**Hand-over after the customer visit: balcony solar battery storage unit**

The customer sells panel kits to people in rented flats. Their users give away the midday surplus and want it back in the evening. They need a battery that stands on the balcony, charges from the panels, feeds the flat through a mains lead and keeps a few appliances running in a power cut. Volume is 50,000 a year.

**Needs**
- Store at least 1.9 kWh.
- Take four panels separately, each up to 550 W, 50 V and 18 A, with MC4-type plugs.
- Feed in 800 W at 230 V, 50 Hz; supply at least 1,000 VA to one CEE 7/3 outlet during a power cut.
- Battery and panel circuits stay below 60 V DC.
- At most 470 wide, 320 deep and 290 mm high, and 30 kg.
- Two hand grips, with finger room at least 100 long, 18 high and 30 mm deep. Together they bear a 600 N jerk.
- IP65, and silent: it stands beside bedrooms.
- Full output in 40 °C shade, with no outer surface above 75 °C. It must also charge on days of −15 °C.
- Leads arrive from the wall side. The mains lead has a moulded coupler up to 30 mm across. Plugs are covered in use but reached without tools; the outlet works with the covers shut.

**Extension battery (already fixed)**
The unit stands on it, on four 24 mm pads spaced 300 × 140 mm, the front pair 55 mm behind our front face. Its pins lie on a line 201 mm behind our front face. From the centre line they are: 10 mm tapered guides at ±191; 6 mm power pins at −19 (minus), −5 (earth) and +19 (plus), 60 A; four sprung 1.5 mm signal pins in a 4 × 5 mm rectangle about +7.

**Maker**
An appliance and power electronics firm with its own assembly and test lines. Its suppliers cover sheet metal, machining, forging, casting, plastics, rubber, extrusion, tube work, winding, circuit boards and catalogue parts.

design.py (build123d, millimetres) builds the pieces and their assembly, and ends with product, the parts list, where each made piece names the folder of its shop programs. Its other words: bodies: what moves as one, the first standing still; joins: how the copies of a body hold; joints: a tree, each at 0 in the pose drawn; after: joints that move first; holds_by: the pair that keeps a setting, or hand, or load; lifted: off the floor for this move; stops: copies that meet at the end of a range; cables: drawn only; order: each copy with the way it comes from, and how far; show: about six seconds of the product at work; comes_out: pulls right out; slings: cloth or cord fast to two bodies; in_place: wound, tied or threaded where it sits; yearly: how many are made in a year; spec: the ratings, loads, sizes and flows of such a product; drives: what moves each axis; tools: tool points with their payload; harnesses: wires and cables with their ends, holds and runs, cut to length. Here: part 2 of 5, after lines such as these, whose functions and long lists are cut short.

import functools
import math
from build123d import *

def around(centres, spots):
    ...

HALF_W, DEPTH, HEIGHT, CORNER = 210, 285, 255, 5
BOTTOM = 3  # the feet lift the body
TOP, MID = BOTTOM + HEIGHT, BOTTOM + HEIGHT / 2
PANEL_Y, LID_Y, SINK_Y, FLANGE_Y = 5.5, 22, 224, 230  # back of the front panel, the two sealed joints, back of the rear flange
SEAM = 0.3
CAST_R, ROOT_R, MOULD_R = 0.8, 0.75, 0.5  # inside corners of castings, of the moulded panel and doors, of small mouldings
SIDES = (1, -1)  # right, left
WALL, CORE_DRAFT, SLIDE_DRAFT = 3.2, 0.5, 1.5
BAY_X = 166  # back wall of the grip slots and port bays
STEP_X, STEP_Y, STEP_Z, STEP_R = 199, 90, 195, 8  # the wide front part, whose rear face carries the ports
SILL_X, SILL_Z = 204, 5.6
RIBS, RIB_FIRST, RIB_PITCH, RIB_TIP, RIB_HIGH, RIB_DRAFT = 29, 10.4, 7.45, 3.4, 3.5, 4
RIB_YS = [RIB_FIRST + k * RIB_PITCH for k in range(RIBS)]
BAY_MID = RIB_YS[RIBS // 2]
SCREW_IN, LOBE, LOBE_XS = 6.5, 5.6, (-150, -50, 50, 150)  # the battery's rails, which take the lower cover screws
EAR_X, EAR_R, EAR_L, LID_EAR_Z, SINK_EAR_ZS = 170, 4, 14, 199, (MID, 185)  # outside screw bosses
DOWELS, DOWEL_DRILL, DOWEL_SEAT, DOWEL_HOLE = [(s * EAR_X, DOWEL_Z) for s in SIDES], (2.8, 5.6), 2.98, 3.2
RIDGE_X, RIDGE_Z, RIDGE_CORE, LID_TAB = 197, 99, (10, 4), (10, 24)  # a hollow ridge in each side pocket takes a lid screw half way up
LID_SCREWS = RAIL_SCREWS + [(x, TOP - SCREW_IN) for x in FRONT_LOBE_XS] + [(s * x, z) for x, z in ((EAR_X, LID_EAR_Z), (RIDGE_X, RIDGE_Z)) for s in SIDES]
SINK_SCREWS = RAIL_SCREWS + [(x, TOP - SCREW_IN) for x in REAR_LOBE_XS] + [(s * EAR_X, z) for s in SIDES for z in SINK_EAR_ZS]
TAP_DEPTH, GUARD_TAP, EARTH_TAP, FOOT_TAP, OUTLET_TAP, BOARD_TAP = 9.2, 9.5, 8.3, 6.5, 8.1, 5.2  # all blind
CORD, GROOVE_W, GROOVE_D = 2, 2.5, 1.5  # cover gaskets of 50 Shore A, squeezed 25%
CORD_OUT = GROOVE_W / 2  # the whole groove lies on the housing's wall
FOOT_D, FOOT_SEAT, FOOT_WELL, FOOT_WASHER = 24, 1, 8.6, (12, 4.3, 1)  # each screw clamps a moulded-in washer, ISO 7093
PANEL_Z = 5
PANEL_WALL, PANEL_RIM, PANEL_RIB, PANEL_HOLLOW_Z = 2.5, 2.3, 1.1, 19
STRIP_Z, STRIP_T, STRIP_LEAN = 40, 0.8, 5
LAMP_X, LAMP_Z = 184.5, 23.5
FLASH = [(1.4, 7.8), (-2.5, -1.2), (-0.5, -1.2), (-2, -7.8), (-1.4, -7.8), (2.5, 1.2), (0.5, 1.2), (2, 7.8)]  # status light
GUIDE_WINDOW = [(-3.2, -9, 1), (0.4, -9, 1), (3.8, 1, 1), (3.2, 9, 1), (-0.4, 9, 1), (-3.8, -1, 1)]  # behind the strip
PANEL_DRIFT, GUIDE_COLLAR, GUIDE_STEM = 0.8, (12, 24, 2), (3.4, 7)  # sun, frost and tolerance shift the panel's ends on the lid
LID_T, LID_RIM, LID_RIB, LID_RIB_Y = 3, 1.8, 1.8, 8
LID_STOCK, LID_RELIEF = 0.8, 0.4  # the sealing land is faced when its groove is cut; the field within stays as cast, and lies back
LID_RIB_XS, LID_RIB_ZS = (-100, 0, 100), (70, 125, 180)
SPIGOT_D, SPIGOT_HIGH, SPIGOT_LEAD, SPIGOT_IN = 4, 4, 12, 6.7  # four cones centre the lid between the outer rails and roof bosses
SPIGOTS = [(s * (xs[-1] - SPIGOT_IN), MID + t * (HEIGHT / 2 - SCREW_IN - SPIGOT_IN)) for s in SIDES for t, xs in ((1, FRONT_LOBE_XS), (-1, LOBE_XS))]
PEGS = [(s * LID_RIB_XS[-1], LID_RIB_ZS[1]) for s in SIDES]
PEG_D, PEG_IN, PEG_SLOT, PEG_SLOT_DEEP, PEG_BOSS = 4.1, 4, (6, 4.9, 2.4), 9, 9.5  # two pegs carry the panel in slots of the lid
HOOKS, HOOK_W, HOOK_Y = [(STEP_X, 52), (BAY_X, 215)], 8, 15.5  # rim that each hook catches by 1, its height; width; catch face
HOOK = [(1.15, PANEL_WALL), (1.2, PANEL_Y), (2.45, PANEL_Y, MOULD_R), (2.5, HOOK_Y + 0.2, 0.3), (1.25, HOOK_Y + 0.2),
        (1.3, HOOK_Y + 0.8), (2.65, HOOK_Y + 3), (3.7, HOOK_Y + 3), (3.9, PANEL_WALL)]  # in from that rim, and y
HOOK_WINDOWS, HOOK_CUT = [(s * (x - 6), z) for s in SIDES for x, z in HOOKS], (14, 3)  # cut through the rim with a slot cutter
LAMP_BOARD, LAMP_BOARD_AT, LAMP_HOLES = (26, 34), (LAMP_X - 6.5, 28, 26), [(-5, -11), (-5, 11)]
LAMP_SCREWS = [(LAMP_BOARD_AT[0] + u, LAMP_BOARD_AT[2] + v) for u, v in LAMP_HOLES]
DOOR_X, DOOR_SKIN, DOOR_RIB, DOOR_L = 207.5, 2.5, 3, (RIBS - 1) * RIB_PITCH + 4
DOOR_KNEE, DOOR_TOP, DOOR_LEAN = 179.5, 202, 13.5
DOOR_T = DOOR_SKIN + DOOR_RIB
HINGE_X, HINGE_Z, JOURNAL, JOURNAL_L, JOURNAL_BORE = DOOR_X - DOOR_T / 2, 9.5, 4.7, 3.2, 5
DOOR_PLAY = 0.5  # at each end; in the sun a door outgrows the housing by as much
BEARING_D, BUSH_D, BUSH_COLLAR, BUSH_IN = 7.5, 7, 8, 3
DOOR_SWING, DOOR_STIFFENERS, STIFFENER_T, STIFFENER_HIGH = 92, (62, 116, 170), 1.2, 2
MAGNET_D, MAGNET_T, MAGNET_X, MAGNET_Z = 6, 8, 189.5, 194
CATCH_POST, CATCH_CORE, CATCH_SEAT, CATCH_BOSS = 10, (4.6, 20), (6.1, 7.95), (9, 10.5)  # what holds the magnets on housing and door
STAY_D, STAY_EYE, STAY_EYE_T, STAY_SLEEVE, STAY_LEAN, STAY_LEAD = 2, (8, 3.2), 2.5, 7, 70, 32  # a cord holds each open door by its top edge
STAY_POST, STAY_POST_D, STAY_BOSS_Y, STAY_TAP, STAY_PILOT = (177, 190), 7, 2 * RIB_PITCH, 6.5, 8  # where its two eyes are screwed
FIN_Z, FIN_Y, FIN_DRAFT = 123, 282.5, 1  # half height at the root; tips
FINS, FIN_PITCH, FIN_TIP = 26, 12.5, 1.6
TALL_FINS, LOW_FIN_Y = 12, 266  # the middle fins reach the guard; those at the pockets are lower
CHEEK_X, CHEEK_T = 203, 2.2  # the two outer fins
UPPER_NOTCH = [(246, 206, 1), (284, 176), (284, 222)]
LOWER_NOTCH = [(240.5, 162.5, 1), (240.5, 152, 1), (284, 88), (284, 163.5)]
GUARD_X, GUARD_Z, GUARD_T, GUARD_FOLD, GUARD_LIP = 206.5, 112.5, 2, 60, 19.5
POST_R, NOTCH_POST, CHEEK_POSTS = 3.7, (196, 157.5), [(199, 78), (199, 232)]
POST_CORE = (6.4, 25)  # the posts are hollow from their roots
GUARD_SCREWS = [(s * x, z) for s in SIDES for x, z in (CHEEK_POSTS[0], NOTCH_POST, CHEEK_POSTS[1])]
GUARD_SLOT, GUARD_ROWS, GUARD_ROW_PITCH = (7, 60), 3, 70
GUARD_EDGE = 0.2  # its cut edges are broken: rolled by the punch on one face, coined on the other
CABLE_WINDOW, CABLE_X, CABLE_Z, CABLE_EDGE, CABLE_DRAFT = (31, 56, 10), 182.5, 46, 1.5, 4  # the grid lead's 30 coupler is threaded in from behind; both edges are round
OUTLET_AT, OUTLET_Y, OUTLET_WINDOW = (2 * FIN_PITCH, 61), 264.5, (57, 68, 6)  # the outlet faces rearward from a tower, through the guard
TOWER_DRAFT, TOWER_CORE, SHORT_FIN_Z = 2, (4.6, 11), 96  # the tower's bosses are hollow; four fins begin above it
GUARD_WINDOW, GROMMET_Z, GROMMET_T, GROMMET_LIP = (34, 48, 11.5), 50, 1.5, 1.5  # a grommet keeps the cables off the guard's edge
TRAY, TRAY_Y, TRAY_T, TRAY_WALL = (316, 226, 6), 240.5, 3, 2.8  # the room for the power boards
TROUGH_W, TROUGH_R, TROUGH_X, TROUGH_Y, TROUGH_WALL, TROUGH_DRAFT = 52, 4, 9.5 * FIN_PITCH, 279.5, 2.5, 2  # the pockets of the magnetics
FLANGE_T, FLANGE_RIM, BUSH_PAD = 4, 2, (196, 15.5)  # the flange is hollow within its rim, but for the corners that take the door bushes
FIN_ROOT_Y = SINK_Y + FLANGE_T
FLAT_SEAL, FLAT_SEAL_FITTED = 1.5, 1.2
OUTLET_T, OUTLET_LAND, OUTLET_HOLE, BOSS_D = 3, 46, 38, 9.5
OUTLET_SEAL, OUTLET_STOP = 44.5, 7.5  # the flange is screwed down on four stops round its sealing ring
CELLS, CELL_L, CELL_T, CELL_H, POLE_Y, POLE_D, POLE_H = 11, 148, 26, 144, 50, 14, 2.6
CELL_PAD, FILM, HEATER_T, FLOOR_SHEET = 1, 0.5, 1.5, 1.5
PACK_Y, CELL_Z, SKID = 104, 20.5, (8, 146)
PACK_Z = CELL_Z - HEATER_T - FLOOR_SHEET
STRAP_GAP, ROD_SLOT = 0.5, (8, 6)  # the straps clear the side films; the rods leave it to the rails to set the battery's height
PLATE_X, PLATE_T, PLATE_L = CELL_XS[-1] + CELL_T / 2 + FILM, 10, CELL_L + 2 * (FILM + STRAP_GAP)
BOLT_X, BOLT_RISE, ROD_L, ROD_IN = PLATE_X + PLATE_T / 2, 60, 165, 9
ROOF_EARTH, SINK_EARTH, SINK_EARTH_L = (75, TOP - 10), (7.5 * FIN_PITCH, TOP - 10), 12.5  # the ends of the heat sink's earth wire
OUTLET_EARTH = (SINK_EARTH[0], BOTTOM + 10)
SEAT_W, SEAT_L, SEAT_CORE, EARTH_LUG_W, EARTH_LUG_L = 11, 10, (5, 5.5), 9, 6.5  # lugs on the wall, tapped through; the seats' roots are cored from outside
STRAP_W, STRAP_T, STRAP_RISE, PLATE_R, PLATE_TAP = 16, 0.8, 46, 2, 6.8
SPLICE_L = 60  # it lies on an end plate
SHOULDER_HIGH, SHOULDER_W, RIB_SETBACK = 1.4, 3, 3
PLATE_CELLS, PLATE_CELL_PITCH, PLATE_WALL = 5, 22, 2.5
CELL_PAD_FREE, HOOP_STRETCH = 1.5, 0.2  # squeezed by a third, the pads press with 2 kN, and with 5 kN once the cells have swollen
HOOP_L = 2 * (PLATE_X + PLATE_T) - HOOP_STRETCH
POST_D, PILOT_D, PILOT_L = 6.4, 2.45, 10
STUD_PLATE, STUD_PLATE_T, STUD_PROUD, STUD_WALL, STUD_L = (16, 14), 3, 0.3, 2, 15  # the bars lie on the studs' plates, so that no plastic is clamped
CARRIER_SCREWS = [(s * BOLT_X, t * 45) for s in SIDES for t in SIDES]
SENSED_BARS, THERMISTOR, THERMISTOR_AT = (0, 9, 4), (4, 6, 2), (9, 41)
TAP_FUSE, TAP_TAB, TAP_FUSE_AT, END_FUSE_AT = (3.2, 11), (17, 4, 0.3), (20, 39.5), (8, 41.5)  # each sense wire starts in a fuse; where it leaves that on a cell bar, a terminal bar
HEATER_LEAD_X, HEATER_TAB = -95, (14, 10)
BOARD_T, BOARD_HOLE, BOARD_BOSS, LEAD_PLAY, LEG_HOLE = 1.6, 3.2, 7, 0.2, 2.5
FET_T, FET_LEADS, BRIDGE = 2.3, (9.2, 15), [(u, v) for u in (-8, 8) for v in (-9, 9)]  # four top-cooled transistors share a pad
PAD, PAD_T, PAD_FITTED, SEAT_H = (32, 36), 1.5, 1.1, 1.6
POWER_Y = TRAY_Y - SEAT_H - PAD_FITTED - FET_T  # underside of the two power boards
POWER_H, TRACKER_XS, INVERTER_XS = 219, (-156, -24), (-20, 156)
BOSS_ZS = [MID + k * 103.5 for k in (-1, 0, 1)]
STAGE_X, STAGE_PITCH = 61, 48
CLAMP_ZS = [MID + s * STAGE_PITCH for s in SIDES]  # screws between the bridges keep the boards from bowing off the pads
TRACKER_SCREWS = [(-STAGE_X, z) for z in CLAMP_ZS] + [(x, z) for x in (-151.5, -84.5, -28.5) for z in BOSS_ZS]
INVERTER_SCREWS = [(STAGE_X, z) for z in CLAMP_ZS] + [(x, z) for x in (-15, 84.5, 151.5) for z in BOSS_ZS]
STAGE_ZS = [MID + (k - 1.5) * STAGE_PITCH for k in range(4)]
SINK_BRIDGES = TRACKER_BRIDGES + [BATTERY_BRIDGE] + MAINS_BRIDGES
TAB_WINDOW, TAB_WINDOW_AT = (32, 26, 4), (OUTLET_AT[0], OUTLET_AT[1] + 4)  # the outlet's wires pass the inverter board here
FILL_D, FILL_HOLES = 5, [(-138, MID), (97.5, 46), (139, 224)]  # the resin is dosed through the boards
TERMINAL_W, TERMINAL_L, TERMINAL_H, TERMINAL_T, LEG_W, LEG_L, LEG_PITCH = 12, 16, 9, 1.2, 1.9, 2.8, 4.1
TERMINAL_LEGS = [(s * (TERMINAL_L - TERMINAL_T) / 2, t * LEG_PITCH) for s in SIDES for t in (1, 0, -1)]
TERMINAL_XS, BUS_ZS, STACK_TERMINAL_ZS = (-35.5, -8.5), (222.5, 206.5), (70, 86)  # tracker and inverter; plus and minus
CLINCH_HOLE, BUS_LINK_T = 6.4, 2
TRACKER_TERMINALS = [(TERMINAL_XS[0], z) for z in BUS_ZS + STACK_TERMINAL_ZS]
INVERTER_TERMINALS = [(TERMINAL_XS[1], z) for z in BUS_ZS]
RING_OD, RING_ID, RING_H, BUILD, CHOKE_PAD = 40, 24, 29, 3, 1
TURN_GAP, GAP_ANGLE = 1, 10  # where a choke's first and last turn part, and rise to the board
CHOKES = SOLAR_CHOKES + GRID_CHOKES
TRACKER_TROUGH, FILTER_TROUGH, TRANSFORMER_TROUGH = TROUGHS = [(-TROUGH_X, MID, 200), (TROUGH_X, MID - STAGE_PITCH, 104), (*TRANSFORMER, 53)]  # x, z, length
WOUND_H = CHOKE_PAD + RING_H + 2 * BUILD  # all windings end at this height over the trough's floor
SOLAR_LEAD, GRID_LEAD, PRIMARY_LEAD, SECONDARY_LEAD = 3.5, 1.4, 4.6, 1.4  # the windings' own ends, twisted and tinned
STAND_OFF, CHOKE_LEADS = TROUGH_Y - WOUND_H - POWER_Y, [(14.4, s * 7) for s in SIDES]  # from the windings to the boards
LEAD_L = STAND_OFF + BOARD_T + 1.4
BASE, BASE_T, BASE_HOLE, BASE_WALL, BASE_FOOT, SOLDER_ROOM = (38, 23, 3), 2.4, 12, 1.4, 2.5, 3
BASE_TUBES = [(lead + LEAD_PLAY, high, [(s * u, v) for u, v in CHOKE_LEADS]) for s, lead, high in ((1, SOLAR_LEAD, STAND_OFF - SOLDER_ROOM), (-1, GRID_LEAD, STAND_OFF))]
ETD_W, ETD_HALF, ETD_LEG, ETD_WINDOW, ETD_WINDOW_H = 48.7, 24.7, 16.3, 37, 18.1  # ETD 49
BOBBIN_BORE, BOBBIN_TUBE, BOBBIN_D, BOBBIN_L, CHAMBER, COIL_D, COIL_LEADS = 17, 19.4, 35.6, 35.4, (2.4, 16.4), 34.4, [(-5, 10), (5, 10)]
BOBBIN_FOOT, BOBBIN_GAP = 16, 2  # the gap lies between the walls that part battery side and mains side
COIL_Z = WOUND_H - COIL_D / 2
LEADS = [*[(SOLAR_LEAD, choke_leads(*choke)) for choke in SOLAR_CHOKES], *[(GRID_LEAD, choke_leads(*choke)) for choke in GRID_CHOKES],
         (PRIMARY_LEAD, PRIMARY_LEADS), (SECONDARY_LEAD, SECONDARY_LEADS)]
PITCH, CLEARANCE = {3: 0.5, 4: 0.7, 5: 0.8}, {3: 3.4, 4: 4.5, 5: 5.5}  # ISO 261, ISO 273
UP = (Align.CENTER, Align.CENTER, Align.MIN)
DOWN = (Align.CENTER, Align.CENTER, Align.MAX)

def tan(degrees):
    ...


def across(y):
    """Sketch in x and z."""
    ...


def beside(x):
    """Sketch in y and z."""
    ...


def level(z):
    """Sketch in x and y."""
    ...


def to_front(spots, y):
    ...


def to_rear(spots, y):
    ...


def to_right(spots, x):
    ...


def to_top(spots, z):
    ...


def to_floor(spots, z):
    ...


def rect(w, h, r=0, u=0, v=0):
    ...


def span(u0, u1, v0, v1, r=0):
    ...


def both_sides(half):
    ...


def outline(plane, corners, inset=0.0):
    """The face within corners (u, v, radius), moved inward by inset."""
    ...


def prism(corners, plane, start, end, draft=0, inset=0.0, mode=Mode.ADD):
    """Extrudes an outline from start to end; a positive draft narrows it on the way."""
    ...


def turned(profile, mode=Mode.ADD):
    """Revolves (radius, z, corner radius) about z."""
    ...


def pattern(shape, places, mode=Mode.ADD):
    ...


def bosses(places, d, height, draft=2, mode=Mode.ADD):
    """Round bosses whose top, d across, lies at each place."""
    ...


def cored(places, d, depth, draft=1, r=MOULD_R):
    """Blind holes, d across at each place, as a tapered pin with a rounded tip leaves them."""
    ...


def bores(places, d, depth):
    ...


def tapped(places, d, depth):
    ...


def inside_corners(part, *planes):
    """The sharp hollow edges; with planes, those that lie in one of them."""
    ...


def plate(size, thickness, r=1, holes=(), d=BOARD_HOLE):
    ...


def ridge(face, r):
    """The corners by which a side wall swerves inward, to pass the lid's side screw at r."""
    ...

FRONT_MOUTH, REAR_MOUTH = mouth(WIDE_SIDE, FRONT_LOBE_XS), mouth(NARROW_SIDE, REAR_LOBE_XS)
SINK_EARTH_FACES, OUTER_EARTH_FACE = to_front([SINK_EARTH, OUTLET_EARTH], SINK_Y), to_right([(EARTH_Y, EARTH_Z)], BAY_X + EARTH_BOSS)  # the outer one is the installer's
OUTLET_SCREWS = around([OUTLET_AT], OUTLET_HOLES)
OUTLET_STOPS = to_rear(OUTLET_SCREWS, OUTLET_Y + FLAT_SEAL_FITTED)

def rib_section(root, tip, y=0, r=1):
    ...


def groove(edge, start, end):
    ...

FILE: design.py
def cover_gasket(edge):
    path = outline(Plane.XY, edge, -CORD_OUT).outer_wire()
    with BuildPart() as gasket:
        with BuildSketch(Plane(path @ 0, x_dir=(0, 0, 1), z_dir=path % 0)):
            Circle(CORD / 2)
        sweep(path=path)
    return gasket.part


def make_lid_gasket():
    return cover_gasket(FRONT_MOUTH)


def make_sink_gasket():
    return cover_gasket(REAR_MOUTH)


def make_foot():
    high, well, (d, _, thick) = BOTTOM + FOOT_SEAT, FOOT_WELL / 2, FOOT_WASHER
    with BuildPart() as foot:
        turned([(well, 0), (FOOT_D / 2 - 1, 0, 1), (FOOT_D / 2, high), (d / 2, high), (d / 2, high - thick), (well - 0.3, high - thick)])
    return foot.part


# ================================================================ Front

LID_EDGE = both_sides([(STEP_X, BOTTOM, 3.5), *ridge(STEP_X, EAR_R + 0.5), (STEP_X, STEP_Z, STEP_R), (EAR_X + 7.5, STEP_Z, 1), (EAR_X + 7.5, LID_EAR_Z + 7.5, 5), (BAY_X, LID_EAR_Z + 7.5, 1), (BAY_X, TOP, 0.8)])
STRIP_PLACE = Location((0, 0, STRIP_Z), (90 + STRIP_LEAN, 0, 0)) * Pos(0, 0, -STRIP_T)  # the strip's back, at its upper edge


@functools.cache
def front_lid_body():
    """As cast, with stock on the sealing land."""
    floor, field, land = LID_Y - LID_T, LID_Y - LID_RELIEF, LID_Y + LID_STOCK
    with BuildPart() as lid:
        prism(LID_EDGE, across, land, PANEL_Y, 1)
        for s in SIDES:  # the sills run on to the front; a tab takes each side screw
            prism(span(s * (STEP_X - 5), s * SILL_X, BOTTOM, SILL_Z), across, land, PANEL_Y, 1)
            prism(rect(*LID_TAB, 1, s * (RIDGE_X + EAR_R - LID_TAB[0] / 2), RIDGE_Z), across, land, floor, 3)
        prism(FRONT_MOUTH, across, field, land, -30, -CORD_OUT, Mode.SUBTRACT)
        with BuildPart(mode=Mode.SUBTRACT):
            prism([(x, z, max(r, 2 * LID_RIM) if z == TOP else r) for x, z, r in LID_EDGE], across, PANEL_Y, floor, 2.5, LID_RIM)
            for x in LID_RIB_XS:
                prism(rect(LID_RIB, HEIGHT, 0, x, MID), across, LID_RIB_Y, floor, -3, mode=Mode.SUBTRACT)
            for z in LID_RIB_ZS:
                prism(rect(2 * HALF_W, LID_RIB, 0, 0, z), across, LID_RIB_Y, floor, -3, mode=Mode.SUBTRACT)
        bosses(to_front(PEGS, LID_RIB_Y), PEG_BOSS, floor - LID_RIB_Y, 3)
        for x, z in PEGS:
            prism(rect(*PEG_SLOT, x, z), across, LID_RIB_Y, LID_RIB_Y + PEG_SLOT_DEEP, 3, mode=Mode.SUBTRACT)
        bosses(to_rear(LAMP_SCREWS, LAMP_BOARD_AT[1]), BOARD_BOSS, LAMP_BOARD_AT[1] - field, 4)
        bosses(to_rear(SPIGOTS, LID_Y + SPIGOT_HIGH), SPIGOT_D, SPIGOT_HIGH + LID_RELIEF, SPIGOT_LEAD)
        fillet(inside_corners(lid.part), CAST_R)
    return lid.part


def make_front_lid():
    with BuildPart() as lid:
        add(front_lid_body())
        with BuildPart(mode=Mode.SUBTRACT):  # the land is faced
            prism(span(-HALF_W, HALF_W, 0, TOP + BOTTOM), across, LID_Y, LID_Y + SPIGOT_HIGH)
            prism(FRONT_MOUTH, across, LID_Y, LID_Y + SPIGOT_HIGH, inset=-CORD_OUT, mode=Mode.SUBTRACT)
        add(groove(FRONT_MOUTH, LID_Y + SPIGOT_HIGH, LID_Y - GROOVE_D), mode=Mode.SUBTRACT)  # its cutter also trims the cones' roots
        bores(to_rear(LID_SCREWS + [(LAMP_X, LAMP_Z)], LID_Y), CLEARANCE[4], LID_T)
        tapped(to_rear(LAMP_SCREWS, LAMP_BOARD_AT[1]), 3, BOARD_TAP)
        bores(to_front(HOOK_WINDOWS, HOOK_Y), *HOOK_CUT)
    return lid.part


def make_front_panel():
    edge = span(-HALF_W, HALF_W, PANEL_Z, TOP, CORNER)
    lean = STRIP_Z * tan(STRIP_LEAN)
    seat = STRIP_T / math.cos(math.radians(STRIP_LEAN))
    peg_tips = to_rear(PEGS, LID_RIB_Y + PEG_IN)
    with BuildPart() as panel:
        prism(edge, across, PANEL_Y, 0, 1.5)
        fillet(panel.edges().group_by(Axis.Y)[0], 0.6)
        prism([(-1, 0), (seat + lean, 0), (seat - 0.2 * tan(STRIP_LEAN), STRIP_Z + 0.2, MOULD_R), (-1, STRIP_Z + 0.3)], beside, -HALF_W, HALF_W, mode=Mode.SUBTRACT)  # seat of the strip
        with BuildPart(mode=Mode.SUBTRACT):
            prism(span(-HALF_W, HALF_W, PANEL_HOLLOW_Z, TOP, CORNER), across, PANEL_Y, PANEL_WALL, 2, PANEL_RIM)
            prism([(0, 0), (PANEL_WALL + 0.5 + lean, 0), (PANEL_WALL, STRIP_Z + 0.5 / tan(STRIP_LEAN)), (0, STRIP_Z + 10)], beside, -HALF_W, HALF_W, mode=Mode.SUBTRACT)
        for x in LOBE_XS:  # ribs that bear on the lid's
            prism(span(x - PANEL_RIB / 2, x + PANEL_RIB / 2, LID_RIB_ZS[0] - 10, LID_RIB_ZS[-1] + 10), across, LID_RIB_Y, PANEL_WALL, -1.5)
        bosses(peg_tips, PEG_D, LID_RIB_Y + PEG_IN - PANEL_WALL, 1)
        for s in SIDES:
            for x, z in HOOKS:
                with BuildPart():
                    prism([(s * (x - u), y, *r) for u, y, *r in HOOK], level, z - HOOK_W, z + HOOK_W)
                    prism(rect(12, HOOK_W, 0, s * x, z), across, HOOK_Y + 4, 0, -1, mode=Mode.INTERSECT)
        fillet(inside_corners(panel.part).filter_by_position(Axis.Y, 0, PANEL_Y - 0.1), ROOT_R)
        cored(peg_tips, PEG_D - 2 * PANEL_RIB, 2 * PEG_IN)
        bearings = to_rear([(s * HINGE_X, HINGE_Z) for s in SIDES], BAY_MID - DOOR_L / 2 - DOOR_PLAY)  # the doors' front bearings
        bosses(bearings, BEARING_D, JOURNAL_L, 1)
        fillet(panel.edges(Select.NEW), MOULD_R)
        cored(bearings, JOURNAL_BORE, JOURNAL_L, 0)
        prism([(LAMP_X + u, LAMP_Z + v, r) for u, v, r in GUIDE_WINDOW], across, 0, PANEL_Y, -2, -PANEL_DRIFT, Mode.SUBTRACT)
    return panel.part


def make_lower_strip():
    high = (STRIP_Z - PANEL_Z) / math.cos(math.radians(STRIP_LEAN))
    half = HALF_W - 0.2
    with BuildPart() as strip:
        prism([(-half, -high, CORNER), (half, -high, CORNER), (half, 0), (-half, 0)], level, 0, STRIP_T)
        prism([(LAMP_X + u, LAMP_Z - STRIP_Z + v) for u, v in FLASH], level, 0, STRIP_T, inset=-0.2, mode=Mode.SUBTRACT)
    return strip.part


def make_light_guide():
    """A light pipe that ends behind the strip's symbol; its collar is bonded to the lid at z = 0 and seals the hole."""
    face, (wide, long, thick), (d, stem) = LID_Y - LID_T - (STRIP_Z - LAMP_Z) * tan(STRIP_LEAN), GUIDE_COLLAR, GUIDE_STEM
    with BuildPart() as guide:
        prism([(u, v, 0.1) for u, v in FLASH], level, face, 0, -0.5, -PANEL_DRIFT)
        split(bisect_by=Plane(Location((0, 0, face - STRIP_T - SEAM), (STRIP_LEAN, 0, 0))), keep=Keep.BOTTOM)
        prism(rect(wide, long, 3), level, 0, thick, 2)
        bosses(to_floor([(0, 0)], -stem), d, stem, 1)
        fillet(inside_corners(guide.part), 0.3)
    return guide.part


def make_lamp_board():
    return plate(LAMP_BOARD, BOARD_T, 2, LAMP_HOLES)


# ================================================================ Port doors

def make_port_door():
    """About its hinge, ribs toward +x; one shape serves both sides."""
    half, knee, top = DOOR_T / 2, DOOR_KNEE - HINGE_Z, DOOR_TOP - HINGE_Z
    back = (top - knee) * tan(DOOR_LEAN)
    comb = [(u, v, *(r or [ROOT_R])) for y in RIB_YS for u, v, *r in rib_section(half - DOOR_RIB, half, y - BAY_MID)][1:-1]
    section = [(-half, -DOOR_L / 2), *comb, (-half, DOOR_L / 2)]
    mitre = Plane((-half, 0, knee), z_dir=(-tan(DOOR_LEAN / 2), 0, 1))
    catch, stays = ([Location((MAGNET_X - HINGE_X, y, MAGNET_Z - HINGE_Z), (0, -90, 0)) for y in ys] for ys in ([0], [STAY_BOSS_Y, -STAY_BOSS_Y]))
    with BuildPart() as door:
        prism(section, level, -half - 1, knee + DOOR_T)
        split(bisect_by=mitre, keep=Keep.BOTTOM)
        mirror(about=mitre)
        prism([(-half - 0.05, -half, 2.7), (half + 0.05, -half, 2.7), (half + 0.05, top - 1.2), (-half - back, top - 0.1), (-half - back, knee), (-half - 0.05, knee)],
              across, -DOOR_L, DOOR_L, mode=Mode.INTERSECT)  # round foot, draft on the top edge
        with Locations(*to_rear([(0, 0)], DOOR_L / 2 + JOURNAL_L), *to_front([(0, 0)], -DOOR_L / 2 - JOURNAL_L)):
            Cylinder(JOURNAL / 2, JOURNAL_L + RIB_TIP / 2, align=DOWN)
        fillet(door.edges(Select.NEW), SEAM)
        chamfer(door.edges().group_by(Axis.Y)[0] + door.edges().group_by(Axis.Y)[-1], 0.4)
        with BuildPart():  # stiffeners, the magnet's boss, and the cord's: on each side it takes the rear one
            for z in DOOR_STIFFENERS:
                prism(rect(DOOR_L - 8, STIFFENER_T, 0, 0, z - HINGE_Z), beside, -half - STIFFENER_HIGH, -half, -3)
            bosses(catch, *CATCH_BOSS)
            bosses(stays, POST_D, CATCH_BOSS[1], 1)
        fillet(inside_corners(door.part, beside(-half), Plane((-half, 0, knee), z_dir=(top - knee, 0, back))), ROOT_R)
        cored(catch, MAGNET_D + 0.5, MAGNET_T, 0.7, 0.4)
        cored(stays, PILOT_D, STAY_PILOT, 0.5)
    return door.part


def make_door_cord():
    """As it hangs behind the shut door, in the product's y and z. It is taut when the door is open: 50 N on the door's edge pull it with 77."""
    door, post = Vector(BAY_MID + STAY_BOSS_Y, MAGNET_Z), Vector(STAY_POST)
    x, hinge = MAGNET_X - STAY_EYE_T / 2, Vector(HINGE_X, 0, HINGE_Z)
    length = ((Vector(x, door.X, door.Y) - hinge).rotate(Axis.Y, DOOR_SWING) + hinge - Vector(x, *STAY_POST)).length
    down = Vector(0, -1)
    lean = down.rotate(Axis.Z, STAY_LEAN)
    with BuildPart() as cord:
        with BuildLine() as way:
            start = Line(door, door + lean * STAY_LEAD)
            knee = JernArc(start @ 1, lean, 5 * STAY_D, -STAY_LEAN)
            top = knee @ 1
            low = (top.Y + post.Y - (length - STAY_LEAD - knee.length - math.pi * (post.X - top.X) / 2)) / 2
            Line(top, (top.X, low))
            TangentArc((top.X, low), (post.X, low), tangent=down)
            Line((post.X, low), post)
        with BuildSketch(Plane(door, z_dir=lean)):
            Circle(STAY_D / 2)
        sweep(path=way.line)
        with Locations(*[Plane(eye + out * (STAY_EYE[0] / 2 - 1), z_dir=out) for eye, out in ((door, lean), (post, down))]):
            Cylinder(STAY_D / 2 + 0.2, STAY_SLEEVE, align=UP)
        with Locations(door, post):
            Cylinder(STAY_EYE[0] / 2, STAY_EYE_T)
            Cylinder(STAY_EYE[1] / 2, STAY_EYE_T, mode=Mode.SUBTRACT)
    return cord.part


def make_door_bush():
    """Its fit holds it for assembly; after that the door keeps it in."""
    collar = SINK_Y - BAY_MID - DOOR_L / 2 - DOOR_PLAY
    r, bore = BUSH_D / 2 + 0.04, JOURNAL_BORE / 2
    with BuildPart() as bush:
        turned([(bore, -BUSH_IN), (r - 0.3, -BUSH_IN), (r, 0.5 - BUSH_IN), (r, 0), (BUSH_COLLAR / 2, 0), (BUSH_COLLAR / 2 - 0.1, collar), (bore + 0.3, collar), (bore, collar - 0.3)])
    return bush.part


def make_magnet():
    with BuildPart() as magnet:
        Cylinder(MAGNET_D / 2, MAGNET_T, align=UP)
        chamfer(magnet.edges().filter_by(GeomType.CIRCLE), 0.2)
    return magnet.part


# ================================================================ Heat sink and guard

def guard_line(inset):
    """Bend and edge of the guard's upper fold as (y, height over the middle), inset from its outer face."""
    s, c = math.sin(math.radians(GUARD_FOLD)), math.cos(math.radians(GUARD_FOLD))
    return (DEPTH - inset, GUARD_Z - inset * tan(GUARD_FOLD / 2)), (DEPTH - GUARD_LIP * s - inset * c, GUARD_Z + GUARD_LIP * c - inset * s)


def at_outlet(x):
    return abs(x - OUTLET_AT[0]) < OUTLET_WINDOW[0] / 2


GUARD_SLOTS = [(x, v) for x, v, _ in (place.position for place in GridLocations(FIN_PITCH, GUARD_ROW_PITCH, FINS - 1, GUARD_ROWS)) if v >= 0 or not at_outlet(x)]


def fin(tip):
    bend, edge = guard_line(DEPTH - FIN_Y)
    shoulder = edge[0] - 0.5
    upper = [(FIN_ROOT_Y, FIN_Z), (shoulder, FIN_Z - (shoulder - FIN_ROOT_Y) * tan(FIN_DRAFT)), (shoulder, edge[1] + 0.3), bend]
    with BuildPart() as blade:
        prism(rect(tip, 2 * HEIGHT, 0, 0, MID), across, FIN_Y, FIN_ROOT_Y, -FIN_DRAFT)
        prism([(y, MID + v) for y, v in upper] + [(y, MID - v) for y, v in upper[::-1]], beside, -5, 5, mode=Mode.INTERSECT)
    return blade.part


@functools.cache
def cheek():
    """The right outer fin, with its notches and the guard's three posts."""
    inner = CHEEK_X - CHEEK_T / 2
    with BuildPart() as outer_fin:
        pattern(fin(CHEEK_T), [(inner, 0, 0)])
        for notch in (UPPER_NOTCH, LOWER_NOTCH):
            prism(notch, beside, BAY_X, HALF_W, mode=Mode.SUBTRACT)
        posts = [[(x - POST_R, z - POST_R, 3.5), (inner, z - POST_R), (inner, z + POST_R), (x - POST_R, z + POST_R, 3.5)] for x, z in CHEEK_POSTS]
        x, z = NOTCH_POST  # it hangs on a web from the notch's upper edge
        posts += [[(x - POST_R, z + POST_R, 3.5), (x - POST_R, z - POST_R, 3.5), (x + POST_R, z - POST_R, 3.5), (x + POST_R, z + 6, 1.3), (inner, z + 6.2), (inner, z + 10), (x + 1.2, z + POST_R)]]
        for post in posts:
            prism(post, across, DEPTH - GUARD_T, FIN_ROOT_Y, -FIN_DRAFT)
    return outer_fin.part

@functools.cache
def heat_sink_body():
    back, guard = TRAY_Y + TRAY_T, DEPTH - GUARD_T
    fins = sorted(GridLocations(FIN_PITCH, 0, FINS, 1).locations, key=lambda place: abs(place.position.X))
    with BuildPart() as low_fin:
        prism(rect(FIN_TIP, 2 * (FIN_Z - 1), 0, 0, MID), across, LOW_FIN_Y, FIN_ROOT_Y, -FIN_DRAFT)
    with BuildPart() as short_fin:
        add(fin(FIN_TIP))
        split(bisect_by=Plane((0, back, SHORT_FIN_Z), z_dir=(0, -tan(5), 1)))
    with BuildPart() as room:
        prism(rect(*TRAY, 0, MID), across, SINK_Y, TRAY_Y, 2.5)
        bosses(to_rear([OUTLET_AT], OUTLET_Y), OUTLET_HOLE, OUTLET_Y - TRAY_Y, TOWER_DRAFT)
        for x, z, long in TROUGHS:
            prism(rect(TROUGH_W, long, TROUGH_R, x, z), across, TROUGH_Y, TRAY_Y, -TROUGH_DRAFT)
        with BuildPart(mode=Mode.SUBTRACT):  # seats of the thermal pads, bosses of the boards
            for x, z in SINK_BRIDGES:
                prism(rect(*PAD, 2, x, z), across, TRAY_Y - SEAT_H, TRAY_Y, -10)
            bosses(to_front(TRACKER_SCREWS + INVERTER_SCREWS, POWER_Y), BOARD_BOSS, TRAY_Y - POWER_Y, 4)
    with BuildPart() as sink:
        prism(span(-HALF_W, HALF_W, BOTTOM, TOP, CORNER), across, SINK_Y, FLANGE_Y, 2)
        fillet(sink.edges().group_by(Axis.Y)[-1], 1)
        hollow = both_sides([(BUSH_PAD[0], BOTTOM + FLANGE_RIM, 2), (*BUSH_PAD, 2), (HALF_W - FLANGE_RIM, BUSH_PAD[1], 1.5), (HALF_W - FLANGE_RIM, TOP - FLANGE_RIM, CORNER - FLANGE_RIM)])
        prism(hollow, across, FLANGE_Y, FIN_ROOT_Y, 7, mode=Mode.SUBTRACT)
        prism(rect(*TRAY, 0, MID), across, SINK_Y, back, 2.5, -TRAY_WALL)
        fillet(sink.edges().group_by(Axis.Y)[-1], 1.5)
        for x, z, long in TROUGHS:  # the guard lies on them
            prism(rect(TROUGH_W, long, TROUGH_R, x, z), across, guard, back, -TROUGH_DRAFT, -TROUGH_WALL)
        for x, z in SINK_BRIDGES:  # the floor keeps its thickness under the pads' seats
            prism(rect(*PAD, 6, x, z), across, back, back - SEAT_H, 45, 1.5, Mode.SUBTRACT)
        for x, z in (SINK_EARTH, OUTLET_EARTH):  # the earth screws' bosses lean on the tray
            prism(rect(EARTH_LUG_W, 3 * EARTH_LUG_W, EARTH_LUG_W / 2 - 0.5, x, z + math.copysign(EARTH_LUG_W, MID - z)), across, FIN_ROOT_Y, SINK_Y + SINK_EARTH_L, 3)
        fillet(inside_corners(sink.part), 1)
        with BuildPart():  # the outlet's tower
            bosses(to_rear([OUTLET_AT], OUTLET_Y), OUTLET_LAND, OUTLET_Y - back, TOWER_DRAFT)
            bosses(to_rear(OUTLET_SCREWS, OUTLET_Y), BOSS_D, OUTLET_Y - back, TOWER_DRAFT)
            bosses(OUTLET_STOPS, OUTLET_STOP, FLAT_SEAL_FITTED, 3)
        with BuildPart():
            add([cheek(), cheek().mirror(Plane.YZ)])
            pattern(fin(FIN_TIP), [place for place in fins[:TALL_FINS] if not at_outlet(place.position.X)])
            pattern(short_fin.part, [place for place in fins if at_outlet(place.position.X)])
            pattern(low_fin.part, [place for place in fins[TALL_FINS:] if abs(abs(place.position.X) - TROUGH_X) != 2 * FIN_PITCH])  # the pockets' walls stand for two fins
        add(room.part, mode=Mode.SUBTRACT)
        fillet([edge for edge in inside_corners(sink.part) if abs(edge.center().X) < BAY_X or edge.center().Y < FLANGE_Y + 1 or edge.length > FIN_Y - FLANGE_Y], CAST_R)
        for s in SIDES:
            prism(rect(*CABLE_WINDOW, s * CABLE_X, CABLE_Z), across, SINK_Y, FLANGE_Y, -CABLE_DRAFT, mode=Mode.SUBTRACT)
            fillet(sink.edges(Select.NEW).group_by(Axis.Y)[-1], CAST_R)
        cored(to_front(GUARD_SCREWS, SINK_Y), *POST_CORE, 2.2, 1.2)
        cored(to_front(OUTLET_SCREWS, TRAY_Y), *TOWER_CORE, 3, 1.2)
    return sink.part


def make_heat_sink():
    with BuildPart() as sink:
        add(heat_sink_body())
        face = sink.faces().filter_by(Plane.XZ).sort_by(Axis.Y)[0]
        fillet([edge for wire in face.inner_wires() if abs(abs(wire.bounding_box().center().X) - CABLE_X) < 1 for edge in wire.edges()], CABLE_EDGE)
        add(groove(REAR_MOUTH, SINK_Y, SINK_Y + GROOVE_D), mode=Mode.SUBTRACT)
        bores(to_front(SINK_SCREWS, SINK_Y), CLEARANCE[4], FLANGE_T)
        bores(to_front(DOWELS, SINK_Y), DOWEL_HOLE, FLANGE_T)
        bores(to_front([(s * HINGE_X, HINGE_Z) for s in SIDES], SINK_Y), BUSH_D, BUSH_IN + 1)
        tapped(to_front(TRACKER_SCREWS + INVERTER_SCREWS, POWER_Y), 3, BOARD_TAP)
        tapped(SINK_EARTH_FACES, 4, EARTH_TAP)
        tapped(to_rear(GUARD_SCREWS, DEPTH - GUARD_T), 4, GUARD_TAP)
        tapped(OUTLET_STOPS, 4, OUTLET_TAP)
    return sink.part


def make_fin_guard():
    """About the middle of its inner face."""
    (outer_bend, outer_edge), (inner_bend, inner_edge) = guard_line(0), guard_line(GUARD_T)
    upper = [(y - DEPTH + GUARD_T, v, r) for y, v, r in ((*outer_bend, 2 * GUARD_T), (*outer_edge, 0), (*inner_edge, 0), (*inner_bend, GUARD_T))]
    with BuildPart() as guard:
        prism(upper + [(y, -v, r) for y, v, r in upper[::-1]], beside, -GUARD_X, GUARD_X)
        with BuildSketch(across(0)):
            with Locations(*GUARD_SLOTS):
                SlotOverall(GUARD_SLOT[1], GUARD_SLOT[0], rotation=90)
            with Locations(*[(s * CABLE_X, GROMMET_Z - MID) for s in SIDES]):
                RectangleRounded(*GUARD_WINDOW)
            with Locations((OUTLET_AT[0], OUTLET_AT[1] - MID)):
                RectangleRounded(*OUTLET_WINDOW)
            with Locations(*[(x, z - MID) for x, z in GUARD_SCREWS]):
                Circle(CLEARANCE[4] / 2)
        extrude(amount=-GUARD_T, mode=Mode.SUBTRACT)
        fold_lines = guard.faces().filter_by(GeomType.CYLINDER).sort_by(SortBy.AREA)[-4:].edges().filter_by(Axis.X)
        chamfer([edge for edge in guard.edges() - fold_lines if not math.isclose(edge.length, GUARD_T)], GUARD_EDGE)
    return guard.part


def make_grommet():
    """The guard's inner face lies at z = 0."""
    window = rect(*GUARD_WINDOW)
    with BuildPart() as grommet:
        prism(window, level, 0, GUARD_T)
        for start, end in ((0, -GROMMET_T), (GUARD_T, GUARD_T + GROMMET_T)):
            prism(window, level, start, end, 30, -GROMMET_LIP)
        prism(window, level, -GROMMET_T, GUARD_T + GROMMET_T, inset=GROMMET_T, mode=Mode.SUBTRACT)
        fillet(grommet.edges().group_by(Axis.Z)[0] + grommet.edges().group_by(Axis.Z)[-1], 1)
    return grommet.part


# ================================================================ Converters

def power_board(xs, screws, terminals):
    def within(spots):
        return [(x - sum(xs) / 2, z - MID) for x, z in spots if xs[0] < x < xs[1]]

    with BuildPart() as board:
        add(plate((xs[1] - xs[0], POWER_H), BOARD_T, 3, within(screws)))
        for d, spots in [(d + LEAD_PLAY, spots) for d, spots in LEADS] + [(LEG_HOLE, around(terminals, TERMINAL_LEGS)), (FILL_D, FILL_HOLES)]:
            if within(spots):
                bores(to_top(within(spots), BOARD_T), d, BOARD_T)
        for at in within([TAB_WINDOW_AT]):
            prism(rect(*TAB_WINDOW, *at), level, 0, BOARD_T, mode=Mode.SUBTRACT)
    return board.part


def make_tracker_board():
    return power_board(TRACKER_XS, TRACKER_SCREWS, TRACKER_TERMINALS)


def make_inverter_board():
    return power_board(INVERTER_XS, INVERTER_SCREWS, INVERTER_TERMINALS)


def make_mains_insulator():
    """A film on the tray's floor, under the pins of the inverter board; it overhangs the pockets' edges"""
    hole, half = BOARD_BOSS + 3.5, TRAY[1] / 2 - 2
    left, right, notch = INVERTER_XS[0] - 3, INVERTER_XS[1], INVERTER_SCREWS[-1][0] - hole / 2
    upper = [(notch, hole / 2), (right, hole / 2), (right, BOSS_ZS[-1] - MID - hole / 2), (notch, BOSS_ZS[-1] - MID - hole / 2), (notch, half), (left, half)]
    with BuildPart() as film:
        prism([(x, MID + v, 2) for x, v in upper] + [(x, MID - v, 2) for x, v in upper[::-1]], level, 0, FILM)
        seats = span(STAGE_X - PAD[0] / 2 - 2, STAGE_X + PAD[0] / 2 + 1.5, min(CLAMP_ZS) - hole / 2, STAGE_ZS[-1] + PAD[1] / 2 + 2, 2)
        for window in [seats, rect(*TAB_WINDOW, *TAB_WINDOW_AT)] + [rect(TROUGH_W - 2, long - 2, 2, x, z) for x, z, long in TROUGHS[1:]]:
            prism(window, level, 0, FILM, mode=Mode.SUBTRACT)
        bores(to_top([(x, z) for x, z in INVERTER_SCREWS if x < notch and x != STAGE_X], FILM), hole - 1, FILM)
    return film.part


def make_transistor():
    """TOLT package, cooled from its top."""
    with BuildPart() as fet:
        Box(9.9, 10.2, FET_T, align=UP)
        Box(*FET_LEADS, 0.5, align=UP)
    return fet.part


def make_board_terminal():
    """A bridge on six solder legs, with a clinch nut under it."""
    outer, inner, t = TERMINAL_L / 2, TERMINAL_L / 2 - TERMINAL_T, TERMINAL_T
    with BuildPart() as terminal:
        prism(both_sides([(outer, TERMINAL_H, 2 * t), (outer, 0), (inner, 0), (inner, TERMINAL_H - t, t)]), across, -TERMINAL_W / 2, TERMINAL_W / 2)
        with Locations(*TERMINAL_LEGS):
            Box(t, LEG_W, LEG_L, align=DOWN)
        bores(to_top([(0, 0)], TERMINAL_H), CLINCH_HOLE, t)
    return terminal.part


def make_bus_link():
    """From the tracker's terminal to the inverter's, 70 A."""
    pitch = TERMINAL_XS[1] - TERMINAL_XS[0]
    return plate((pitch + TERMINAL_L, TERMINAL_W), BUS_LINK_T, 2, [(s * pitch / 2, 0) for s in SIDES], CLEARANCE[5])


def make_thermal_pad():
    return plate(PAD, PAD_T, 2)


def ring(outer, inner, height):
    with BuildPart() as part:
        with BuildSketch():
            Circle(outer / 2)
            Circle(inner / 2, mode=Mode.SUBTRACT)
        extrude(amount=height)
    return part.part


def make_choke_pad():
    return ring(RING_OD - 3, RING_ID + 3, CHOKE_PAD)


RING_SECTION = span(RING_ID / 2, RING_OD / 2, BUILD, BUILD + RING_H, 1)


def make_choke_core():
    with BuildPart() as core:
        turned(RING_SECTION)
    return core.part


def choke_winding(lead):
    with BuildPart() as winding:
        revolve(outline(Plane.XZ, RING_SECTION, -BUILD), Axis.Z)
        turned(RING_SECTION, Mode.SUBTRACT)
        with Locations(Pos(0, 0, RING_H) * Rot(Z=GAP_ANGLE)):
            Box(RING_OD, TURN_GAP, WOUND_H, align=(Align.MIN, Align.CENTER, Align.MIN), mode=Mode.SUBTRACT)
        with Locations(*to_top(CHOKE_LEADS, RING_H + 2 * BUILD)):
            Cylinder(lead / 2, LEAD_L, align=UP)
    return winding.part


def make_solar_winding():
    """14 turns of 3 x 1.6 wire; 650 W into an empty battery are 24 A."""
    return choke_winding(SOLAR_LEAD)


def make_grid_winding():
    """70 turns of 1.4 wire, 5.2 A."""
    return choke_winding(GRID_LEAD)


def make_choke_base():
    """Bonded on a choke. The wide tubes guide a solar winding's ends, the slim ones a grid winding's; it stands on the board with the slim ones and a foot."""
    with BuildPart() as base:
        prism(rect(*BASE), level, 0, BASE_T, 1)
        for d, high, spots in BASE_TUBES:
            bosses(to_top(spots, high), d + 2 * BASE_WALL, high - BASE_T, 1)
        bosses(to_top([(CHOKE_LEADS[0][0], 0)], STAND_OFF), BASE_FOOT, STAND_OFF - BASE_T, 1)
        fillet(inside_corners(base.part), ROOT_R)
        for d, high, spots in BASE_TUBES + [(BASE_HOLE, BASE_T, [(0, 0)])]:
            bosses(to_top(spots, high), d, high, 1, Mode.SUBTRACT)
    return base.part


def make_transformer_core():
    """One half of an ETD 49, its ground face at z = 0."""
    with BuildPart() as core:
        Box(ETD_W, ETD_LEG + 0.1, ETD_HALF, align=UP)
        Cylinder(ETD_WINDOW / 2, ETD_WINDOW_H, align=UP, mode=Mode.SUBTRACT)
        Cylinder(ETD_LEG / 2, ETD_WINDOW_H, align=UP)
    return core.part


def make_bobbin():
    """ETD 49 bobbin; a double wall parts its two chambers, and its end flanges stand on the board."""
    reach = COIL_D / 2 + STAND_OFF + 2
    flare = (reach - BOBBIN_TUBE / 2) * tan(1)
    with BuildPart() as bobbin:
        Cylinder(BOBBIN_D / 2, BOBBIN_L / 2, align=UP)
        prism(both_sides([(BOBBIN_FOOT / 2, COIL_D / 2 + STAND_OFF), (BOBBIN_FOOT / 2 + 1, 0)]), level, CHAMBER[1], BOBBIN_L / 2)
        for low, high in (CHAMBER, (-BOBBIN_GAP / 2, BOBBIN_GAP / 2)):
            turned([(BOBBIN_TUBE / 2, low, MOULD_R), (reach, low - flare), (reach, high + flare), (BOBBIN_TUBE / 2, high, MOULD_R)], Mode.SUBTRACT)
        Cone(BOBBIN_BORE / 2, BOBBIN_BORE / 2 + BOBBIN_L / 2 * tan(0.5), BOBBIN_L / 2, align=UP, mode=Mode.SUBTRACT)
        mirror(about=Plane.XY)
    return bobbin.part


def transformer_winding(lead):
    with BuildPart() as winding:
        turned(span(BOBBIN_TUBE / 2, COIL_D / 2, *CHAMBER, MOULD_R))
        with Locations(*to_rear(COIL_LEADS, COIL_D / 2 + LEAD_L)):
            Cylinder(lead / 2, LEAD_L + BUILD, align=DOWN)
    return winding.part


def make_primary_winding():
    """3 turns of two square litz wires of 3.4, one on the other: with the turns' rise 13.6 x 6.8 in a chamber of 14 x 7.5. 35 V, 80 kHz, 52 A from an empty battery."""
    return transformer_winding(PRIMARY_LEAD)


def make_secondary_winding():
    """33 turns of insulated litz, 400 V, 4.7 A. The leakage between the chambers, about 115 uH, is the dual active bridge's series inductance:
    from an empty battery it passes up to 11 x 27.5 V x 400 V / (8 x 80 kHz x 115 uH) = 1640 W."""
    return transformer_winding(SECONDARY_LEAD)


def potting(x, z, long):
    """What the magnetics leave of a pocket, about the middle of its floor."""
    def within(spots):
        return [(u - x, v - z) for u, v in spots if u * x > 0 and abs(v - z) < long / 2]

    with BuildPart() as choke:
        revolve(outline(Plane.XZ, RING_SECTION, -BUILD), Axis.Z)
    with BuildPart() as resin:
        prism(rect(TROUGH_W, long, TROUGH_R), level, 0, TROUGH_Y - TRAY_Y - 1, -TROUGH_DRAFT)
        fillet(resin.edges().group_by(Axis.Z)[0], CAST_R)
        if within(CHOKES):
            pattern(choke.part, to_top(within(CHOKES), CHOKE_PAD), Mode.SUBTRACT)
            pattern(make_choke_pad(), to_top(within(CHOKES), 0), Mode.SUBTRACT)
            pattern(make_choke_base(), to_top(within(CHOKES), WOUND_H), Mode.SUBTRACT)
            for d, high, spots in BASE_TUBES:
                bores(to_top(around(within(CHOKES), spots), WOUND_H + BASE_T), d + BASE_WALL, BASE_T)
        else:
            with Locations(*to_front([(0, COIL_Z)], 0)):
                Box(ETD_W, ETD_LEG + 0.1, 2 * ETD_HALF, mode=Mode.SUBTRACT)
                Cylinder(COIL_D / 2, BOBBIN_L, mode=Mode.SUBTRACT)
                add(make_bobbin(), mode=Mode.SUBTRACT)
            for d, spots in LEADS[-2:]:
                bores(to_top(within(spots), WOUND_H + LEAD_L), d, LEAD_L + BUILD)
    return resin.part


def make_tracker_potting():
    return potting(*TRACKER_TROUGH)


def make_inverter_potting():
    return potting(*FILTER_TROUGH)


def make_transformer_potting():
    return potting(*TRANSFORMER_TROUGH)


# ================================================================ Battery

def make_cell():
    with BuildPart() as cell:
        prism(rect(CELL_T, CELL_L, 2), level, 0, CELL_H)
        prism(rect(10, 22, 5), level, CELL_H - 1, CELL_H, mode=Mode.SUBTRACT)  # burst vent
    return cell.part


def make_cell_poles():
    with BuildPart() as poles:
        with Locations(*[(0, s * POLE_Y, CELL_H) for s in SIDES]):
            Cylinder(POLE_D / 2, POLE_H, align=UP)
    return poles.part


def make_cell_pad():
    return plate((CELL_L - 6, CELL_H - 4), CELL_PAD_FREE, 3)


def make_end_insulator():
    return plate((CELL_L, CELL_H), FILM)


def make_side_insulator():
    return plate((2 * PLATE_X - 1, CELL_H), FILM)


def make_floor_insulator():
    return plate((2 * (PLATE_X + PLATE_T), PLATE_L), FLOOR_SHEET, 3)


def make_skid():
    """A wedge under the battery, which takes up the draft of a rail; its flat top is z = 0."""
    thick = PACK_Z - (BOTTOM + SCREW_IN + LOBE) - (PACK_Y - LID_Y) * tan(CORE_DRAFT)
    with BuildPart() as skid:
        prism(rect(*SKID, 2), level, 0, -2 * thick, 2)
        split(bisect_by=Plane((0, 0, -thick), z_dir=(0, -tan(CORE_DRAFT), 1)))
    return skid.part


def make_heater():
    wide, long = HEATER_TAB
    with BuildPart() as heater:
        add(plate((2 * PLATE_X - 4, CELL_L - 4), HEATER_T, 4))
        for start, high in ((-3, HEATER_T), (2, 4)):  # the tab, and the patch over its leads
            prism(span(HEATER_LEAD_X - wide / 2, HEATER_LEAD_X + wide / 2, CELL_L / 2 + start, CELL_L / 2 + long), level, 0, high)
    return heater.part


def make_thermistor():
    with BuildPart() as thermistor:
        Box(*THERMISTOR, align=UP)
        fillet(thermistor.edges().filter_by(Axis.Y).group_by(Axis.Z)[-1], 0.8)
    return thermistor.part


def make_tap_fuse():
    """An axial fuse in a sleeve, on the tab that is welded to a bar; its lead leaves at the origin, along x."""
    (d, long), (reach, wide, thick) = TAP_FUSE, TAP_TAB
    with BuildPart() as fuse:
        prism(span(-reach, -1, -wide / 2, wide / 2, 1), level, 0, thick)
        with Locations(*to_right([(0, (d + thick) / 2)], 0)):
            Cylinder(d / 2, long, align=DOWN)
    return fuse.part


def make_end_plate():
    """A hollow profile along y, about the cells' middle; it stands on the floor insulator. Each strap is pushed on up to a shoulder; the pack's washers and the housing's seats keep it there."""
    face, seat = PLATE_T / 2, STRAP_RISE - STRAP_W / 2
    with BuildPart() as end:
        with BuildSketch(across(0)):
            with Locations((0, -HEATER_T / 2)):
                RectangleRounded(PLATE_T, CELL_H + HEATER_T, 0.5)
            with GridLocations(0, 2 * BOLT_RISE, 1, 2):
                SlotOverall(*ROD_SLOT, rotation=90, mode=Mode.SUBTRACT)
            with GridLocations(0, PLATE_CELL_PITCH, 1, PLATE_CELLS):
                RectangleRounded(PLATE_T - 2 * PLATE_WALL, PLATE_CELL_PITCH - PLATE_WALL, 1.5, mode=Mode.SUBTRACT)
        extrude(amount=PLATE_L / 2, both=True)
        prism(span(-PLATE_T, face, -PLATE_L / 2, PLATE_L / 2, PLATE_R), level, -CELL_H, CELL_H, mode=Mode.INTERSECT)  # the straps bend over these edges
        shoulder = [(face, seat - SHOULDER_W), (face + SHOULDER_HIGH, seat - SHOULDER_W + 1, 0.4), (face + SHOULDER_HIGH, seat, 0.4), (face, seat)]
        for s in SIDES:
            prism([(x, s * z, *r) for x, z, *r in shoulder], across, RIB_SETBACK - PLATE_L / 2, PLATE_L / 2 - RIB_SETBACK)
        tapped(to_top([(0, y) for x, y in CARRIER_SCREWS if x > 0], CELL_H / 2), 3, PLATE_TAP)
    return end.part


def make_strap():
    """Round-edged strip, whose ends meet under the splice. The hoop goes on while a fixture presses the stack."""
    hoop = rect(HOOP_L, PLATE_L, PLATE_R)
    with BuildPart() as strap:
        prism(hoop, level, -STRAP_W / 2, STRAP_W / 2, inset=-STRAP_T)
        prism(hoop, level, -STRAP_W / 2, STRAP_W / 2, mode=Mode.SUBTRACT)
    return strap.part


def make_strap_splice():
    """It closes the hoop on a gauge, with six spot welds on each end."""
    with BuildPart() as splice:
        prism(rect(SPLICE_L, STRAP_W, PLATE_R), level, 0, STRAP_T)
    return splice.part


def make_stud_plate():
    """The foot of a clinched M5 stud. It spreads 4.5 kN over the soft bar at 23 MPa, and 4.5 N m over its pocket at 11."""
    return plate(STUD_PLATE, STUD_PLATE_T, 1.5, [(0, 0)], 5)
